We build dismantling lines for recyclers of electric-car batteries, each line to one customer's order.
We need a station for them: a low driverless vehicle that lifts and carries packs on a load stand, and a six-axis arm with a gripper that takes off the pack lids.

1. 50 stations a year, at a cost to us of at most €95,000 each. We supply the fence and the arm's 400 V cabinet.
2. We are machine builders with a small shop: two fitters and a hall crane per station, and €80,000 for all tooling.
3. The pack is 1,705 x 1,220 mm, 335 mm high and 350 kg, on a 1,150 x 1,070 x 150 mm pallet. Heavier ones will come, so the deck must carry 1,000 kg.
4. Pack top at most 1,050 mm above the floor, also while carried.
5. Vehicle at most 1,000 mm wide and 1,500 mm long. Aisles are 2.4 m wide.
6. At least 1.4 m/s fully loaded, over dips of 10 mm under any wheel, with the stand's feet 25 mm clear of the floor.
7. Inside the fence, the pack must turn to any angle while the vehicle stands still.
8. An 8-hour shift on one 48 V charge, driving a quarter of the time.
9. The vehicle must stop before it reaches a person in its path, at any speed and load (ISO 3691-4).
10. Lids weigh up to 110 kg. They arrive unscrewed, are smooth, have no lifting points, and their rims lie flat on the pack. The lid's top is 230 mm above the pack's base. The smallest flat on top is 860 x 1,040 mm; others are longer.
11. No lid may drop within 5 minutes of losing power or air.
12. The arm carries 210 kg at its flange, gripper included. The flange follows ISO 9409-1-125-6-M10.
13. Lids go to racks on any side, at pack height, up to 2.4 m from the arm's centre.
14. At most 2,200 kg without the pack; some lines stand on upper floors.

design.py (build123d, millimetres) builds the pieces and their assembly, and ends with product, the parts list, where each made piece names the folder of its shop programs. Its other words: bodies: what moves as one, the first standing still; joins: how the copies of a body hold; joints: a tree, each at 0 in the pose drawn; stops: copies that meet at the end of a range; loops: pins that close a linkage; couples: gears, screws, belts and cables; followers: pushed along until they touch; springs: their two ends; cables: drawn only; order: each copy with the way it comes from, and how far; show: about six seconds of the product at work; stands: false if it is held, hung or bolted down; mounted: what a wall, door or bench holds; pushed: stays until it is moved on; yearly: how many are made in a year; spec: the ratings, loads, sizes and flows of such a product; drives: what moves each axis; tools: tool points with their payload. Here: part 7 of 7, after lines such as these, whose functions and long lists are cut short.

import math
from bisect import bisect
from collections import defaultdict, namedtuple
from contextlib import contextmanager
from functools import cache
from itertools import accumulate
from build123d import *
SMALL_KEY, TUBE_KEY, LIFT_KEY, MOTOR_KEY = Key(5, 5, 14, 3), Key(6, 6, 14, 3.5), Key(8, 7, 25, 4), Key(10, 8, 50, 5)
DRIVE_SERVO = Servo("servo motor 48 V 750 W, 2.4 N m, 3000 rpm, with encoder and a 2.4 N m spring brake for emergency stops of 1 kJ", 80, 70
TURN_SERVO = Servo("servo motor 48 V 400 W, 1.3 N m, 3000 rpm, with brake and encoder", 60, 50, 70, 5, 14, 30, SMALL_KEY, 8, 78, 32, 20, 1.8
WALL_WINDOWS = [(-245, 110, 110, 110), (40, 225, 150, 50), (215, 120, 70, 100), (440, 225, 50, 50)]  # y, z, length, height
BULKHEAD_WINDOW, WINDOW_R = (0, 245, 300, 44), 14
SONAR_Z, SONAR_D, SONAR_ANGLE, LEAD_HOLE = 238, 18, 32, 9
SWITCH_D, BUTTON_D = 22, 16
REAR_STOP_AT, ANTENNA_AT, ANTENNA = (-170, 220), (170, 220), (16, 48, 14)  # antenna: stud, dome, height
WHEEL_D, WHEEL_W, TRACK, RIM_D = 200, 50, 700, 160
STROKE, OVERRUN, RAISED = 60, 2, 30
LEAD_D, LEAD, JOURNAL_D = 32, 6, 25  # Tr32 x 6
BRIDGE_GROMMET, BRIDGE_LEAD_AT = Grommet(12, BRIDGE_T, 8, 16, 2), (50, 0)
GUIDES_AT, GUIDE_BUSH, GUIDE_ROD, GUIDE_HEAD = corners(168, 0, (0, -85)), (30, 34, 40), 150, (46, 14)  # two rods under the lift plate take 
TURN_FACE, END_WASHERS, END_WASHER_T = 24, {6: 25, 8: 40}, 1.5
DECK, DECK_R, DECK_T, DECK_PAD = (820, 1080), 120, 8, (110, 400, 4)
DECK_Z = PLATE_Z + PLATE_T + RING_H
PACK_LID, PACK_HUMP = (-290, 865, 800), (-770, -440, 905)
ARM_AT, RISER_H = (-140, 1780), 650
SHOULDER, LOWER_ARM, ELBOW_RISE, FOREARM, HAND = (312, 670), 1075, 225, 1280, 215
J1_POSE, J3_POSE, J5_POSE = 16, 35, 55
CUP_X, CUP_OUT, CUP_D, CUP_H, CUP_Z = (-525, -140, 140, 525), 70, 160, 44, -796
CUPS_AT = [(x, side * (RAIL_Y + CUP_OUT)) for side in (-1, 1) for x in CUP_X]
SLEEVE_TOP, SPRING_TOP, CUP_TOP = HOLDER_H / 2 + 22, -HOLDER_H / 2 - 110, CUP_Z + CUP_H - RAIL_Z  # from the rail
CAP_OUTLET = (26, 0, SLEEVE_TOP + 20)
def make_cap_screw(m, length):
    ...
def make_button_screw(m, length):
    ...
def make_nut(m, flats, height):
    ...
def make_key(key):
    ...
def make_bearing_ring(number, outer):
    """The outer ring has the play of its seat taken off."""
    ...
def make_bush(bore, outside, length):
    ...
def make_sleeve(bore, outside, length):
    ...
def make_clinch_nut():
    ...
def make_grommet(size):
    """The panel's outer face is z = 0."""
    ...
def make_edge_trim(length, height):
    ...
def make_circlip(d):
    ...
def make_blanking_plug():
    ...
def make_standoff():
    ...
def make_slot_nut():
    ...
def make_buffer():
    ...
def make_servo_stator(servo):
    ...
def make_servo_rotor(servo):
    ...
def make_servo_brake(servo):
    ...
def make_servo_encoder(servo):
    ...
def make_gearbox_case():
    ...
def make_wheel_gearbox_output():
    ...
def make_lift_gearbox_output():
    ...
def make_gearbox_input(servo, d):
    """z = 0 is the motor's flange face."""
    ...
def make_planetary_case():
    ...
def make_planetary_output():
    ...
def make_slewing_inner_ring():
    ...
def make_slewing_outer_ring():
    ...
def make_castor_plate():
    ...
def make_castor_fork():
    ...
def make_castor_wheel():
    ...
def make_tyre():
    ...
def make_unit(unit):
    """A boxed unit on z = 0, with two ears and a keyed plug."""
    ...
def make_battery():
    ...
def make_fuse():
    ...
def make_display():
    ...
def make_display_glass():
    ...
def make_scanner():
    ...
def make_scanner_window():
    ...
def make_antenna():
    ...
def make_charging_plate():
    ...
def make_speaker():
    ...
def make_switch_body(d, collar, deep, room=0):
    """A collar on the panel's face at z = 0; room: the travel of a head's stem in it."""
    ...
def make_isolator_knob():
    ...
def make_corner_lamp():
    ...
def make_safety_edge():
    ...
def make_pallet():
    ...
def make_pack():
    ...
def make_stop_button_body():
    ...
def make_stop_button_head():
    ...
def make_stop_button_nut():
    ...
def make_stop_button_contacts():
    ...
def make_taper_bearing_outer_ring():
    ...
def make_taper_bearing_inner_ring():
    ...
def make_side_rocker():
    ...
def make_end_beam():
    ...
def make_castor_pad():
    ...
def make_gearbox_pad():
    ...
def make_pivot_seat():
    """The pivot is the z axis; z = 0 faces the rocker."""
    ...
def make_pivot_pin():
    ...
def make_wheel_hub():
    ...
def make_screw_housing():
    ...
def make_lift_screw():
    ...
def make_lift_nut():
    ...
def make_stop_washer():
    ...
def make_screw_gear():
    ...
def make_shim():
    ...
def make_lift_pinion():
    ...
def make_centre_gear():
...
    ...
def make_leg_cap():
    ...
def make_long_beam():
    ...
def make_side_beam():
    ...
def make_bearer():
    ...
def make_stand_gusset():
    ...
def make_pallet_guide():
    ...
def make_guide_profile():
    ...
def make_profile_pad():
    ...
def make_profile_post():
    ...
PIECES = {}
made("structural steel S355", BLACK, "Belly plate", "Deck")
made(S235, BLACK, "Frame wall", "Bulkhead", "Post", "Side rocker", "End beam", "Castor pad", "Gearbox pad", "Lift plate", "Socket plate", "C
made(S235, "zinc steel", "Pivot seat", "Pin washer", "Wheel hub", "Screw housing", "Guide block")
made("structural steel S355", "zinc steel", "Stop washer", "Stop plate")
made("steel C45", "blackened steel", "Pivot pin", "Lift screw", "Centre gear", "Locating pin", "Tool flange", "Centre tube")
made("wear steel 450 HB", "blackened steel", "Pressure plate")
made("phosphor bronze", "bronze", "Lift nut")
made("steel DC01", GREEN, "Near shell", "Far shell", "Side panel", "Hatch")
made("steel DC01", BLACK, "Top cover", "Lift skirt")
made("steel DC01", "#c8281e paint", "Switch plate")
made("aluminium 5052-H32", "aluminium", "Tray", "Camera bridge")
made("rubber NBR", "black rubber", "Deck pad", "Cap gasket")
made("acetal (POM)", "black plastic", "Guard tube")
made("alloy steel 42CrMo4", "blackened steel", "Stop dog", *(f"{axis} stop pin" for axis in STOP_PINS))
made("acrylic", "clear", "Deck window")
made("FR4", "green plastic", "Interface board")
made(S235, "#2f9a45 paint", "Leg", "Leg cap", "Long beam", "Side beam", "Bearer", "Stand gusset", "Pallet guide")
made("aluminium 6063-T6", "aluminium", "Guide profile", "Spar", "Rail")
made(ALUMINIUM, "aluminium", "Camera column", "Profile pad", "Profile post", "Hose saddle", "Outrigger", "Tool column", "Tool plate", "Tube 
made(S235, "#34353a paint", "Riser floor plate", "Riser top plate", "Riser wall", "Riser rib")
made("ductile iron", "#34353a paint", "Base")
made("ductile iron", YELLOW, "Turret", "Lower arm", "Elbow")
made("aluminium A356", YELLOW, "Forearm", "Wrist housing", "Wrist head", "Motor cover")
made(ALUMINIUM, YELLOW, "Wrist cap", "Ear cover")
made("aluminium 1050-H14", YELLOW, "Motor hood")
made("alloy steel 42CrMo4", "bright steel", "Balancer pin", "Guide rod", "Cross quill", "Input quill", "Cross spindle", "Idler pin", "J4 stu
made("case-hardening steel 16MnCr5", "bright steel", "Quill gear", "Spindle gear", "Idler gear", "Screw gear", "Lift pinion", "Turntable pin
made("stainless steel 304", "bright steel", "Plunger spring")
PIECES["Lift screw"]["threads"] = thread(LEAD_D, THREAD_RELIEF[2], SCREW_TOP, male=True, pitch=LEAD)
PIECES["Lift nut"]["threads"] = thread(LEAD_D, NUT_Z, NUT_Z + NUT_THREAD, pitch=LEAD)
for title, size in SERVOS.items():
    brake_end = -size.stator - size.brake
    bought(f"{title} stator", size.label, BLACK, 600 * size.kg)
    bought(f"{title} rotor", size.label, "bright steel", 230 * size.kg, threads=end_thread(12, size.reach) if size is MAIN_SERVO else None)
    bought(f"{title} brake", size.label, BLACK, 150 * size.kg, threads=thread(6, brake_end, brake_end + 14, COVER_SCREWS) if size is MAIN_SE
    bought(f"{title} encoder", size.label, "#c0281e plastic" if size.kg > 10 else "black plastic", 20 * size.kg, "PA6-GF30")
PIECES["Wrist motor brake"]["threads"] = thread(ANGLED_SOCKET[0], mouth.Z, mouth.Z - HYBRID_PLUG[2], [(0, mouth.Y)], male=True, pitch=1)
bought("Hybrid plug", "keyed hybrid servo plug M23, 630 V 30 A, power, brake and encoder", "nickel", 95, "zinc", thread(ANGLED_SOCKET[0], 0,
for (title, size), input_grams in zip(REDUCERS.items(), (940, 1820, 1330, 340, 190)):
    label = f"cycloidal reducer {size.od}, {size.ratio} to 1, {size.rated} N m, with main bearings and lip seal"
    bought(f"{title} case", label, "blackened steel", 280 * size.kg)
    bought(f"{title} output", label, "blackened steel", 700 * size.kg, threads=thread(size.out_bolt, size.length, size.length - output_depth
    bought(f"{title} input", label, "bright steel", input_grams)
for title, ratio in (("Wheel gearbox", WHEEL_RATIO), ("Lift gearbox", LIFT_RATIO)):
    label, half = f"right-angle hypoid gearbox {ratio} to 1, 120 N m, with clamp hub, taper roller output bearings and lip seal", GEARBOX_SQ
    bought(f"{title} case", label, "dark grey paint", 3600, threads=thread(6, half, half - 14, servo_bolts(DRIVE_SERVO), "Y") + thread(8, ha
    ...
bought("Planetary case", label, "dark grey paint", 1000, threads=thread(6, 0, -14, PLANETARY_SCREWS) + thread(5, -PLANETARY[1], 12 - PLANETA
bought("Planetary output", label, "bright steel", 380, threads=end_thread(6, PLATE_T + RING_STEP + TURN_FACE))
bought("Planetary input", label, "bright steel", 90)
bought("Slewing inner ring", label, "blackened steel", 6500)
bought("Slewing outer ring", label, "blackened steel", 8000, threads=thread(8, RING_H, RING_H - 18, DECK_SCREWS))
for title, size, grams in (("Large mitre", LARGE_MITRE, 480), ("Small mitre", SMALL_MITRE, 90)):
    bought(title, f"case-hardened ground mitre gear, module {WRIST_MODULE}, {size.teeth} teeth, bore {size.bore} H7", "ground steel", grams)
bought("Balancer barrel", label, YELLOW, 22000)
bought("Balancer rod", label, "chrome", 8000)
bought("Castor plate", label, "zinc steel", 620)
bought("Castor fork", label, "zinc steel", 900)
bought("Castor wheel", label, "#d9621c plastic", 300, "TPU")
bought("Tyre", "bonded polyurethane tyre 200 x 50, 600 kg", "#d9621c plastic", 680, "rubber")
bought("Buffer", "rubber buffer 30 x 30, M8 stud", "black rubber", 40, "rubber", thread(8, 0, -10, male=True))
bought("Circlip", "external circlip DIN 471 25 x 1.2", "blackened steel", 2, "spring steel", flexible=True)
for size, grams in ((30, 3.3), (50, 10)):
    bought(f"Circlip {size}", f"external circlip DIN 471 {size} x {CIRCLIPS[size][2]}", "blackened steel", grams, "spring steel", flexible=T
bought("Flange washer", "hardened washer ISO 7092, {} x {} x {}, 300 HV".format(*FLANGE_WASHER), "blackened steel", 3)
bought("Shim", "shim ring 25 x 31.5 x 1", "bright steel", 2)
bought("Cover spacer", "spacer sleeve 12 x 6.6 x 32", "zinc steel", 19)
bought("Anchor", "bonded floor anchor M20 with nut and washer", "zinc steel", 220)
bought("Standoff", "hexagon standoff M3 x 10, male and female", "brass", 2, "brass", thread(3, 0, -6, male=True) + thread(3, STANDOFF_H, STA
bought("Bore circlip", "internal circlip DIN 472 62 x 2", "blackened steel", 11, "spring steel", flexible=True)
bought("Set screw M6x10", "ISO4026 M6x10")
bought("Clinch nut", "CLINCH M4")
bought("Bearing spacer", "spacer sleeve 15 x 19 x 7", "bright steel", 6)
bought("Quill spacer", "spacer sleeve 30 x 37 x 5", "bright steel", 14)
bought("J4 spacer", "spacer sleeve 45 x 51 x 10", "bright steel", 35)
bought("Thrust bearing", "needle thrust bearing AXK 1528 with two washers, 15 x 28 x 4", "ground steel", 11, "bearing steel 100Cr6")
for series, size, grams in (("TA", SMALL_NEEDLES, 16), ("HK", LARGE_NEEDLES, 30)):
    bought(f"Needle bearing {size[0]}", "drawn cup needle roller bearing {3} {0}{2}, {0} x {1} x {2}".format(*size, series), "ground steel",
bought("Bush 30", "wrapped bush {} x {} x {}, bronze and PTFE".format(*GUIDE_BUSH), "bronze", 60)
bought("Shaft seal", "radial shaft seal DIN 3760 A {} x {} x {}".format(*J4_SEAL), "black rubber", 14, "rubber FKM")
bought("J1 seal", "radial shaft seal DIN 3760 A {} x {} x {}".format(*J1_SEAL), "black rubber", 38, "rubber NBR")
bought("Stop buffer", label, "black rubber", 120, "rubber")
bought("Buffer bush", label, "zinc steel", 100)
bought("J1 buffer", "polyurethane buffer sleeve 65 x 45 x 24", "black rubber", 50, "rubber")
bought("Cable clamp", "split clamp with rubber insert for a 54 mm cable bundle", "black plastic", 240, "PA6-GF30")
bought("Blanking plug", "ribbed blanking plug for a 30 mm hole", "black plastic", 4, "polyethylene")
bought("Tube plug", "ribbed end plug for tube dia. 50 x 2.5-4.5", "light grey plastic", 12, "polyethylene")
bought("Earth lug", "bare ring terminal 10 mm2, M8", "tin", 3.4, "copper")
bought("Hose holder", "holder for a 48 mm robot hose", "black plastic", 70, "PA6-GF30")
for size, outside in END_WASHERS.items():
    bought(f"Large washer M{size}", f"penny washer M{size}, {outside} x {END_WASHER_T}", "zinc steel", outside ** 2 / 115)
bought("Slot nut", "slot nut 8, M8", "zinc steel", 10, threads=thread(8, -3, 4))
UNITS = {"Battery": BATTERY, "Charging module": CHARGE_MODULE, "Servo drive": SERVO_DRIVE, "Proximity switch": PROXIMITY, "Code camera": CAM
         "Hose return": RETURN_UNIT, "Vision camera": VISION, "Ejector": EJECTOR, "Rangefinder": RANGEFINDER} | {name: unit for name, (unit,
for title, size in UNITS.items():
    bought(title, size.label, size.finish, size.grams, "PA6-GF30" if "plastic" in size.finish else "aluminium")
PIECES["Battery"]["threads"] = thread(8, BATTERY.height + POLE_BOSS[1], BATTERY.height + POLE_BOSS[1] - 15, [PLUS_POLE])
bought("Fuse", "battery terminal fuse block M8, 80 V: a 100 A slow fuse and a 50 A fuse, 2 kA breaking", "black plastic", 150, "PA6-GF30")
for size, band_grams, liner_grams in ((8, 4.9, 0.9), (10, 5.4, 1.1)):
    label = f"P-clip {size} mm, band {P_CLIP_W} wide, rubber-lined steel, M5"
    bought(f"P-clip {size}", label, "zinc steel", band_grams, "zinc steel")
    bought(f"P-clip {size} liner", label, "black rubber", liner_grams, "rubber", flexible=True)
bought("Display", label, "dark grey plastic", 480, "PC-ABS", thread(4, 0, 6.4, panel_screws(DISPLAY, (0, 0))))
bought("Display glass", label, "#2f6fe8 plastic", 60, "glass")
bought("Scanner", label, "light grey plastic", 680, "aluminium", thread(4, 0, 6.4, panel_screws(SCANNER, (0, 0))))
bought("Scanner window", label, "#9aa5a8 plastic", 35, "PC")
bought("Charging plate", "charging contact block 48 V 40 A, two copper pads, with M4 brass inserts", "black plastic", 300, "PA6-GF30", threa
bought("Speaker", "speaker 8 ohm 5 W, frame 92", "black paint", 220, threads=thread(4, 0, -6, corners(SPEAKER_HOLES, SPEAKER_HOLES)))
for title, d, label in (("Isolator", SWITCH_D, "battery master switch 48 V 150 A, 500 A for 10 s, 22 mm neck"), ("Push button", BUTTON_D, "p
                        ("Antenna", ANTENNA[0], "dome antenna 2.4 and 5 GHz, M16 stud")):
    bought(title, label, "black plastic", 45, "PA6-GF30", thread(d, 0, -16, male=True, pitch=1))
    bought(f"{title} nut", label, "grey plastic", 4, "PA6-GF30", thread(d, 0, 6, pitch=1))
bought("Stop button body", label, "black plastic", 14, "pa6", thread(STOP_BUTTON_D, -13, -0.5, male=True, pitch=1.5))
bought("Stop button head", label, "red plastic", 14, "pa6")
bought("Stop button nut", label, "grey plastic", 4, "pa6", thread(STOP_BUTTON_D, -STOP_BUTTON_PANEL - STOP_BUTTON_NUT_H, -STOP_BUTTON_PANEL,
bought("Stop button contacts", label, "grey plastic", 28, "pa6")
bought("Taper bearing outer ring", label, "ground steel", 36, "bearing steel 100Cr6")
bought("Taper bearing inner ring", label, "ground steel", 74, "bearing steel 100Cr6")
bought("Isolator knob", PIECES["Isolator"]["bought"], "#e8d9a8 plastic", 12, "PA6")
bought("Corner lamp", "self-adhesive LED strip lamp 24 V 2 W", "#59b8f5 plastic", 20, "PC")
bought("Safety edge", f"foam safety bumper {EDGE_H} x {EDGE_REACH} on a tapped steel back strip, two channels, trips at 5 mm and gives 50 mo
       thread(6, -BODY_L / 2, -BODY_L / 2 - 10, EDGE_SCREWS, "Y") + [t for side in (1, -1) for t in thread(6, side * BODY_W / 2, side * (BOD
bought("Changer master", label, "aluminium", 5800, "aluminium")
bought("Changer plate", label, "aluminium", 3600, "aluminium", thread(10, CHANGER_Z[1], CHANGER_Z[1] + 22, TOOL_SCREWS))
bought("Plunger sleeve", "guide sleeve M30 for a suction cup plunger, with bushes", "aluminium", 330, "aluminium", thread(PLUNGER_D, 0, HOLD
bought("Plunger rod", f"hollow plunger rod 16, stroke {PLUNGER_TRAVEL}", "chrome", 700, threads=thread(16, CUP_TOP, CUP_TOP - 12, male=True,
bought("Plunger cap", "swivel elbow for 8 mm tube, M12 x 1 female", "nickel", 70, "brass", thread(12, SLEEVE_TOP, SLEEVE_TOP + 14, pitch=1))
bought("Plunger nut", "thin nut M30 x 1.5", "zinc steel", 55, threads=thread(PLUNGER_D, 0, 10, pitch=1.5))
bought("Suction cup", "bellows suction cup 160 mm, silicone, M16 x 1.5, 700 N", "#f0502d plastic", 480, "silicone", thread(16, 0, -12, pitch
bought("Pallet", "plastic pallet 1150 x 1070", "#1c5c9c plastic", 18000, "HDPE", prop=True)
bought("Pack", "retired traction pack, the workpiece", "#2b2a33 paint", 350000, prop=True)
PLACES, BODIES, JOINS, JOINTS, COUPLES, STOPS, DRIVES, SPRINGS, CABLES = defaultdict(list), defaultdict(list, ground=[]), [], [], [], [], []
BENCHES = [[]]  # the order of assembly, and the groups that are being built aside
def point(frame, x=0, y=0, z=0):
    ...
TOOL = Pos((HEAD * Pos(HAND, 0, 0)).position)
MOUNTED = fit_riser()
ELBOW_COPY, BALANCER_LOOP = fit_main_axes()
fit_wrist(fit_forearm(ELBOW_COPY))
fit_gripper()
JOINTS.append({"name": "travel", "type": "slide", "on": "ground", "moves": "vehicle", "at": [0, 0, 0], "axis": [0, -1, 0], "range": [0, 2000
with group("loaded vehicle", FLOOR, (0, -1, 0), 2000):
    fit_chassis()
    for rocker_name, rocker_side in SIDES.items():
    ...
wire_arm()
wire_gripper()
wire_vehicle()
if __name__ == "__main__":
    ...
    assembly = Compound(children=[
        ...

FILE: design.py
        *[place * make_edge_trim(*WALL_WINDOWS[2][2:]) for place in PLACES["Edge trim 70x100"]],  # Edge trim 70x100
        *[place * make_edge_trim(*WALL_WINDOWS[3][2:]) for place in PLACES["Edge trim 50x50"]],  # Edge trim 50x50
        *[place * make_edge_trim(*BULKHEAD_WINDOW[2:]) for place in PLACES["Edge trim 300x44"]],  # Edge trim 300x44
        *[place * make_buffer() for place in PLACES["Buffer"]],  # Buffer
        *[place * make_side_rocker() for place in PLACES["Side rocker"]],  # Side rocker
        *[place * make_gearbox_pad() for place in PLACES["Gearbox pad"]],  # Gearbox pad
        *[place * make_castor_pad() for place in PLACES["Castor pad"]],  # Castor pad
        *[place * make_pivot_pin() for place in PLACES["Pivot pin"]],  # Pivot pin
        *[place * make_bearing_ring("4204", outer=False) for place in PLACES["Bearing 4204 inner"]],  # Bearing 4204 inner
        *[place * make_bearing_ring("4204", outer=True) for place in PLACES["Bearing 4204 outer"]],  # Bearing 4204 outer
        *[place * make_pivot_seat() for place in PLACES["Pivot seat"]],  # Pivot seat
        *[place * make_castor_wheel() for place in PLACES["Castor wheel"]],  # Castor wheel
        *[place * make_castor_plate() for place in PLACES["Castor plate"]],  # Castor plate
        *[place * make_castor_fork() for place in PLACES["Castor fork"]],  # Castor fork
        *[place * make_gearbox_case() for place in PLACES["Wheel gearbox case"]],  # Wheel gearbox case
        *[place * make_wheel_gearbox_output() for place in PLACES["Wheel gearbox output"]],  # Wheel gearbox output
        *[place * make_gearbox_input(DRIVE_SERVO, 34) for place in PLACES["Wheel gearbox input"]],  # Wheel gearbox input
        *[place * make_cap_screw(8, 20) for place in PLACES["Cap screw M8x20"]],  # Cap screw M8x20
        *[place * make_servo_stator(DRIVE_SERVO) for place in PLACES["Drive motor stator"]],  # Drive motor stator
        *[place * make_servo_rotor(DRIVE_SERVO) for place in PLACES["Drive motor rotor"]],  # Drive motor rotor
        *[place * make_servo_brake(DRIVE_SERVO) for place in PLACES["Drive motor brake"]],  # Drive motor brake
        *[place * make_servo_encoder(DRIVE_SERVO) for place in PLACES["Drive motor encoder"]],  # Drive motor encoder
        *[place * make_wheel_hub() for place in PLACES["Wheel hub"]],  # Wheel hub
        *[place * make_tyre() for place in PLACES["Tyre"]],  # Tyre
        PLACES["End beam"][0] * make_end_beam(),  # End beam-1
        *[place * make_unit(UNITS["Servo drive"]) for place in PLACES["Servo drive"]],  # Servo drive
        PLACES["Camera column"][0] * make_camera_column(),  # Camera column-1
        PLACES["Bearing 61830 inner"][0] * make_bearing_ring("61830", outer=False),  # Bearing 61830 inner-1
        PLACES["Bearing 61830 outer"][0] * make_bearing_ring("61830", outer=True),  # Bearing 61830 outer-1
        PLACES["Camera bridge"][0] * make_camera_bridge(),  # Camera bridge-1
        *[place * make_clinch_nut() for place in PLACES["Clinch nut"]],  # Clinch nut
        PLACES["Grommet 12"][0] * make_grommet(BRIDGE_GROMMET),  # Grommet 12-1
        *[place * make_unit(UNITS["Code camera"]) for place in PLACES["Code camera"]],  # Code camera
        *[place * make_cap_screw(4, 10) for place in PLACES["Cap screw M4x10"]],  # Cap screw M4x10
        *[place * make_cap_screw(5, 10) for place in PLACES["Cap screw M5x10"]],  # Cap screw M5x10
        PLACES["Lift gearbox case"][0] * make_gearbox_case(),  # Lift gearbox case-1
        PLACES["Lift gearbox output"][0] * make_lift_gearbox_output(),  # Lift gearbox output-1
        PLACES["Lift gearbox input"][0] * make_gearbox_input(DRIVE_SERVO, 34),  # Lift gearbox input-1
        PLACES["Lift pinion"][0] * make_lift_pinion(),  # Lift pinion-1
        PLACES["Large washer M8"][0] * make_sleeve(8.4, END_WASHERS[8], END_WASHER_T),  # Large washer M8-1
        *[place * make_button_screw(8, 16) for place in PLACES["Button screw M8x16"]],  # Button screw M8x16
        *[place * make_button_screw(8, 20) for place in PLACES["Button screw M8x20"]],  # Button screw M8x20
        *[place * make_screw_housing() for place in PLACES["Screw housing"]],  # Screw housing
        PLACES["Centre gear"][0] * make_centre_gear(),  # Centre gear-1
        *[place * make_bearing_ring("6005", outer=False) for place in PLACES["Bearing 6005 inner"]],  # Bearing 6005 inner
        *[place * make_bearing_ring("6005", outer=True) for place in PLACES["Bearing 6005 outer"]],  # Bearing 6005 outer
        *[place * make_taper_bearing_inner_ring() for place in PLACES["Taper bearing inner ring"]],  # Taper bearing inner ring
        *[place * make_taper_bearing_outer_ring() for place in PLACES["Taper bearing outer ring"]],  # Taper bearing outer ring
        *[place * make_shim() for place in PLACES["Shim"]],  # Shim
        *[place * make_lift_screw() for place in PLACES["Lift screw"]],  # Lift screw
        *[place * make_key(LIFT_KEY) for place in PLACES["Key 8x25"]],  # Key 8x25
        *[place * make_screw_gear() for place in PLACES["Screw gear"]],  # Screw gear
        *[place * make_circlip(JOURNAL_D) for place in PLACES["Circlip"]],  # Circlip
        *[place * make_unit(UNITS["Proximity switch"]) for place in PLACES["Proximity switch"]],  # Proximity switch
        *[place * make_lift_nut() for place in PLACES["Lift nut"]],  # Lift nut
        *[place * make_stop_washer() for place in PLACES["Stop washer"]],  # Stop washer
        *[place * make_guide_block() for place in PLACES["Guide block"]],  # Guide block
        *[place * make_bush(*GUIDE_BUSH) for place in PLACES["Bush 30"]],  # Bush 30
        *[place * make_guide_rod() for place in PLACES["Guide rod"]],  # Guide rod
        PLACES["Lift plate"][0] * make_lift_plate(),  # Lift plate-1
        PLACES["Planetary case"][0] * make_planetary_case(),  # Planetary case-1
        PLACES["Planetary output"][0] * make_planetary_output(),  # Planetary output-1
        PLACES["Planetary input"][0] * make_gearbox_input(TURN_SERVO, 28),  # Planetary input-1
        *[place * make_cap_screw(6, 25) for place in PLACES["Cap screw M6x25"]],  # Cap screw M6x25
        PLACES["Turntable motor stator"][0] * make_servo_stator(TURN_SERVO),  # Turntable motor stator-1
        PLACES["Turntable motor rotor"][0] * make_servo_rotor(TURN_SERVO),  # Turntable motor rotor-1
        PLACES["Turntable motor brake"][0] * make_servo_brake(TURN_SERVO),  # Turntable motor brake-1
        PLACES["Turntable motor encoder"][0] * make_servo_encoder(TURN_SERVO),  # Turntable motor encoder-1
        *[place * make_cap_screw(5, 16) for place in PLACES["Cap screw M5x16"]],  # Cap screw M5x16
        PLACES["Turntable pinion"][0] * make_turntable_pinion(),  # Turntable pinion-1
        PLACES["Large washer M6"][0] * make_sleeve(6.4, END_WASHERS[6], END_WASHER_T),  # Large washer M6-1
        PLACES["Button screw M6x12"][0] * make_button_screw(6, 12),  # Button screw M6x12-1
        *[place * make_cap_screw(4, 12) for place in PLACES["Cap screw M4x12"]],  # Cap screw M4x12
        *[place * make_lift_skirt() for place in PLACES["Lift skirt"]],  # Lift skirt
        *[place * make_button_screw(4, 10) for place in PLACES["Button screw M4x10"]],  # Button screw M4x10
        *[place * make_cap_screw(6, 30) for place in PLACES["Cap screw M6x30"]],  # Cap screw M6x30
        PLACES["Slewing inner ring"][0] * make_slewing_inner_ring(),  # Slewing inner ring-1
        PLACES["Slewing outer ring"][0] * make_slewing_outer_ring(),  # Slewing outer ring-1
        *[place * make_cap_screw(8, 40) for place in PLACES["Cap screw M8x40"]],  # Cap screw M8x40
        PLACES["Tray"][0] * make_tray(),  # Tray-1
        *[place * make_button_screw(6, 10) for place in PLACES["Button screw M6x10"]],  # Button screw M6x10
        PLACES["Computer"][0] * make_unit(UNITS["Computer"]),  # Computer-1
        PLACES["Radio"][0] * make_unit(UNITS["Radio"]),  # Radio-1
        PLACES["Safety controller"][0] * make_unit(UNITS["Safety controller"]),  # Safety controller-1
        PLACES["Converter"][0] * make_unit(UNITS["Converter"]),  # Converter-1
        PLACES["Contactor"][0] * make_unit(UNITS["Contactor"]),  # Contactor-1
        PLACES["Fuse"][0] * make_fuse(),  # Fuse-1
        PLACES["Branch fuses"][0] * make_unit(UNITS["Branch fuses"]),  # Branch fuses-1
        *[place * make_standoff() for place in PLACES["Standoff"]],  # Standoff
        PLACES["Interface board"][0] * make_interface_board(),  # Interface board-1
        *[place * make_cap_screw(3, 6) for place in PLACES["Cap screw M3x6"]],  # Cap screw M3x6
        PLACES["Charging module"][0] * make_unit(UNITS["Charging module"]),  # Charging module-1
        PLACES["Battery"][0] * make_battery(),  # Battery-1
        PLACES["Near shell"][0] * make_near_shell(),  # Near shell-1
        *[place * make_safety_edge() for place in PLACES["Safety edge"]],  # Safety edge
        *[place * make_corner_lamp() for place in PLACES["Corner lamp"]],  # Corner lamp
        *[place * make_switch_body(SONAR_D, 3, 30) for place in PLACES["Sonar"]],  # Sonar
        *[place * make_nut(SONAR_D, 24, 6) for place in PLACES["Sonar nut"]],  # Sonar nut
        *[place * make_scanner() for place in PLACES["Scanner"]],  # Scanner
        *[place * make_scanner_window() for place in PLACES["Scanner window"]],  # Scanner window
        PLACES["Display"][0] * make_display(),  # Display-1
        PLACES["Display glass"][0] * make_display_glass(),  # Display glass-1
        PLACES["Speaker"][0] * make_speaker(),  # Speaker-1
        *[place * make_button_screw(4, 8) for place in PLACES["Button screw M4x8"]],  # Button screw M4x8
        PLACES["Switch plate"][0] * make_switch_plate(),  # Switch plate-1
        *[place * make_stop_button_body() for place in PLACES["Stop button body"]],  # Stop button body
        *[place * make_stop_button_head() for place in PLACES["Stop button head"]],  # Stop button head
        *[place * make_stop_button_nut() for place in PLACES["Stop button nut"]],  # Stop button nut
        *[place * make_stop_button_contacts() for place in PLACES["Stop button contacts"]],  # Stop button contacts
        PLACES["Isolator"][0] * make_switch_body(SWITCH_D, 11, 47, room=0.2),  # Isolator-1
        PLACES["Isolator knob"][0] * make_isolator_knob(),  # Isolator knob-1
        PLACES["Isolator nut"][0] * make_nut(SWITCH_D, 28, 6),  # Isolator nut-1
        *[place * make_switch_body(BUTTON_D, 4, 26) for place in PLACES["Push button"]],  # Push button
        *[place * make_nut(BUTTON_D, 21, 6) for place in PLACES["Push button nut"]],  # Push button nut
        PLACES["Far shell"][0] * make_far_shell(),  # Far shell-1
        PLACES["Antenna"][0] * make_antenna(),  # Antenna-1
        PLACES["Antenna nut"][0] * make_nut(ANTENNA[0], 22, 6),  # Antenna nut-1
        PLACES["Charging plate"][0] * make_charging_plate(),  # Charging plate-1
        *[place * make_side_panel() for place in PLACES["Side panel"]],  # Side panel
        *[place * make_hatch() for place in PLACES["Hatch"]],  # Hatch
        PLACES["Top cover"][0] * make_top_cover(),  # Top cover-1
        PLACES["Deck"][0] * make_deck(),  # Deck-1
        *[place * make_deck_pad() for place in PLACES["Deck pad"]],  # Deck pad
        *[place * make_locating_pin() for place in PLACES["Locating pin"]],  # Locating pin
        PLACES["Blanking plug"][0] * make_blanking_plug(),  # Blanking plug-1
        PLACES["Deck window"][0] * make_deck_window(),  # Deck window-1
        *[place * make_long_beam() for place in PLACES["Long beam"]],  # Long beam
        *[place * make_bearer() for place in PLACES["Bearer"]],  # Bearer
        *[place * make_leg() for place in PLACES["Leg"]],  # Leg
        *[place * make_side_beam() for place in PLACES["Side beam"]],  # Side beam
        *[place * make_leg_cap() for place in PLACES["Leg cap"]],  # Leg cap
        *[place * make_stand_gusset() for place in PLACES["Stand gusset"]],  # Stand gusset
        *[place * make_pallet_guide() for place in PLACES["Pallet guide"]],  # Pallet guide
        *[place * make_profile_pad() for place in PLACES["Profile pad"]],  # Profile pad
        *[place * make_guide_profile() for place in PLACES["Guide profile"]],  # Guide profile
        *[place * make_slot_nut() for place in PLACES["Slot nut"]],  # Slot nut
        *[place * make_profile_post() for place in PLACES["Profile post"]],  # Profile post
        *[place * make_cap_screw(8, 110) for place in PLACES["Cap screw M8x110"]],  # Cap screw M8x110
        PLACES["Pallet"][0] * make_pallet(),  # Pallet-1
        PLACES["Pack"][0] * make_pack(),  # Pack-1
    ])


def tool_at(x, y, z):
    turn = math.degrees(math.atan2(x - ARM_AT[0], ARM_AT[1] - y)) - J1_POSE
    out, up = math.dist((x, y), ARM_AT) - SHOULDER[0], z + HAND - RISER_H - SHOULDER[1]
    reach, upper = math.hypot(out, up), math.hypot(FOREARM, ELBOW_RISE)
    lean = math.atan2(out, up) - math.acos((LOWER_ARM ** 2 + reach ** 2 - upper ** 2) / (2 * LOWER_ARM * reach))
    dip = math.degrees(math.atan2(LOWER_ARM * math.cos(lean) - up, out - LOWER_ARM * math.sin(lean)) + math.atan2(ELBOW_RISE, FOREARM))
    angles = {"J1": turn, "J2": math.degrees(lean), "J3": dip - math.degrees(lean) - J3_POSE, "J5": 90 - dip - J5_POSE, "J6": turn}
    return {joint: round(angle, 3) for joint, angle in angles.items()}


# No cup shares its vacuum with another. Without power the nozzles go on drawing; without air each check valve holds its own cup, and the arm sets the lid down.
PICK, PICK_PRESS = (385, 0), 10
PICK_Z, SEALING = PACK_LID[2] - CUP_Z, [f"cup {number}" for number, (x, _) in enumerate(CUPS_AT, 1) if x < CUP_X[-1]]
RUN = 1300
WHEEL_TURN = round(math.degrees(2 * RUN / WHEEL_D), 1)

product = {
    "name": "Battery-pack station: lifting AGV with load stand, and six-axis arm with vacuum gripper",
    "yearly": 50,
    "pieces": PIECES,
    "bodies": BODIES,
    "joins": JOINS,
    "joints": JOINTS,
    "stops": STOPS,
    "loops": [BALANCER_LOOP],
    "couples": COUPLES,
    "followers": [{"joint": "stop dog", "between": ["Stop dog-1", "J1 stop pin-1"], "pushed": True}],
    "springs": SPRINGS,
    "drives": DRIVES,
    "tools": [{"on": "Tool flange-1", "at": point(TOOL), "payload_kg": 210}, {"on": "Deck-1", "at": [0, 0, DECK_Z + RAISED + DECK_T], "payload_kg": 1000}],
    # The arm is fed by its cabinet, through the three keyed sockets on its base; the cabinet's stop circuit cuts its amplifiers.
    #   400 V from six servo amplifiers: J1 to J3, 13 A and 36 A peak, socket 3, a 14 mm hybrid cable each;
    #     J4 to J6, 6 A and 18 A peak, socket 1, an 11 mm hybrid cable each.
    #   24 V, 1.2 A from each amplifier's brake output, and 5 V, 0.2 A with the encoder's serial pair: in that motor's hybrid cable.
    #   Earth: from socket 3 by a green and yellow lead to the base's own stud, and by a core of each hybrid cable to its motor and link.
    #   6 V, 1 mA from the cell box, to sockets 1 and 3 by two 4 mm leads: keeps the encoders' turn counts.
    #   24 V, 4 A, fieldbus and air at 6 bar: socket 2, the 18 mm tool line, the hoses and the changer's modules;
    #     from there 12 mm air and 6 mm valve lead to the ejector, 7 mm to the 3D camera, 5 mm to the rangefinder, 8 mm vacuum from each circuit to its cup.
    # The vehicle is fed by its battery, which the charging plate fills at 40 A through the charging module; its diode keeps the bare pads dead.
    #   No lead leaves the plus pole unfused: the block on it has 100 A for the main lead and 50 A for the 6 mm2 charging lead.
    #   48 V, 41 A running and 117 A for the second of a run-up, behind the 100 A slow fuse: battery, fuse, isolator, contactor and fuse block by red 16 mm2 leads, back by black ones, clipped to the harness rail;
    #     2 x 6 mm2 (11 mm, 125 C) from a 50 A way to the two servo drives of each side, and from the charging plate. The lift never runs with the wheels.
    #     Each drive (20 A, 60 A peak) has one orange cable with the phases, brake and encoder of its motor:
    #     left wheel, right wheel and lift 19 A and 57 A peak, turntable 11 A and 33 A peak.
    #   24 V, 6 A from the converter, which the 6 A way feeds from the contactor's live side: computer, interface board and safety controller, 5 mm leads.
    #   Safety controller, yellow leads: both stop buttons, both edges, both scanners, the reset button and the wheels' encoder signals in;
    #     the contactor's coil, the drives' safe torque off and the scanners' 24 V and field choice out. The drives' CAN runs in the same chain and ends at the computer.
    #     The leading scanner's field is 2100 wide. The safety controller picks its length from the wheels' speed, always as for 1360 kg: 0.15 s of response,
    #     then the two spring brakes alone, worn to 43 N m a wheel (0.63 m/s2), plus a tenth, 100 for the scanner's tolerance and 150 for feet under its plane.
    #       up to m/s   0.3   0.8   1.2   1.57
    #       stops in    120   630  1320   2190
    #       field       400   950  1750   2700   (2900 to its corners, of the scanner's 3000)
    #     Under 0.1 m/s the computer may ask for the docking field; the bumper then stops the vehicle 28 after it is touched.
    #   Computer, grey 5 mm leads with 24 V: display, radio (coaxial lead to the antenna), both code cameras, and CAN to the interface board and the safety controller.
    #   Interface board, grey 4 mm leads: the lift's two switches, the turntable's zero, four sonars and the start button in; four lamps and the speaker out.
    #     The lift's switches lose the nut at 12 and 38 of the stroke; the drive counts from there to the ends, which are taught.
    "cables": CABLES,
    "order": BENCHES[0],
    "show": [{"move": tool_at(*PICK, PICK_Z + 60), "seconds": 0.7},
             {"move": tool_at(*PICK, PICK_Z), "seconds": 0.3},
             {"move": tool_at(*PICK, PICK_Z - PICK_PRESS) | dict.fromkeys(SEALING, PICK_PRESS), "seconds": 0.3},
             {"move": tool_at(*PICK, PICK_Z + 400) | dict.fromkeys(SEALING, 0), "seconds": 0.7},
             {"move": {"J1": 70, "J6": -60, "lift": STROKE - RAISED}, "seconds": 2},
             {"move": {"J2": 15, "J3": -25, "J4": 30, "J5": -10, "travel": RUN, "left wheel": WHEEL_TURN, "right wheel": WHEEL_TURN}, "seconds": 1.5},
             {"move": {"J1": 0, "J2": -10, "J3": -10, "J4": 0, "J5": 20, "J6": 0, "turntable": 90, "lift": 0}, "seconds": 2},
             {"move": {"lift": -RAISED, "stand": RAISED}, "seconds": 2}],
    "spec": {"grams": 1915000, "volts": 48, "run_hours": 8,
             "flows": [{"of": "air", "bar": 0.8, "in": point(PLACES["Plunger rod"][0], z=CUP_TOP - 10), "out": point(PLACES["Plunger cap"][0] * Pos(*CAP_OUTLET), -2), "bore": 5}]},
    "stands": False,  # only the riser is bolted down; vehicle and stand are free on the floor
    "mounted": MOUNTED,
}
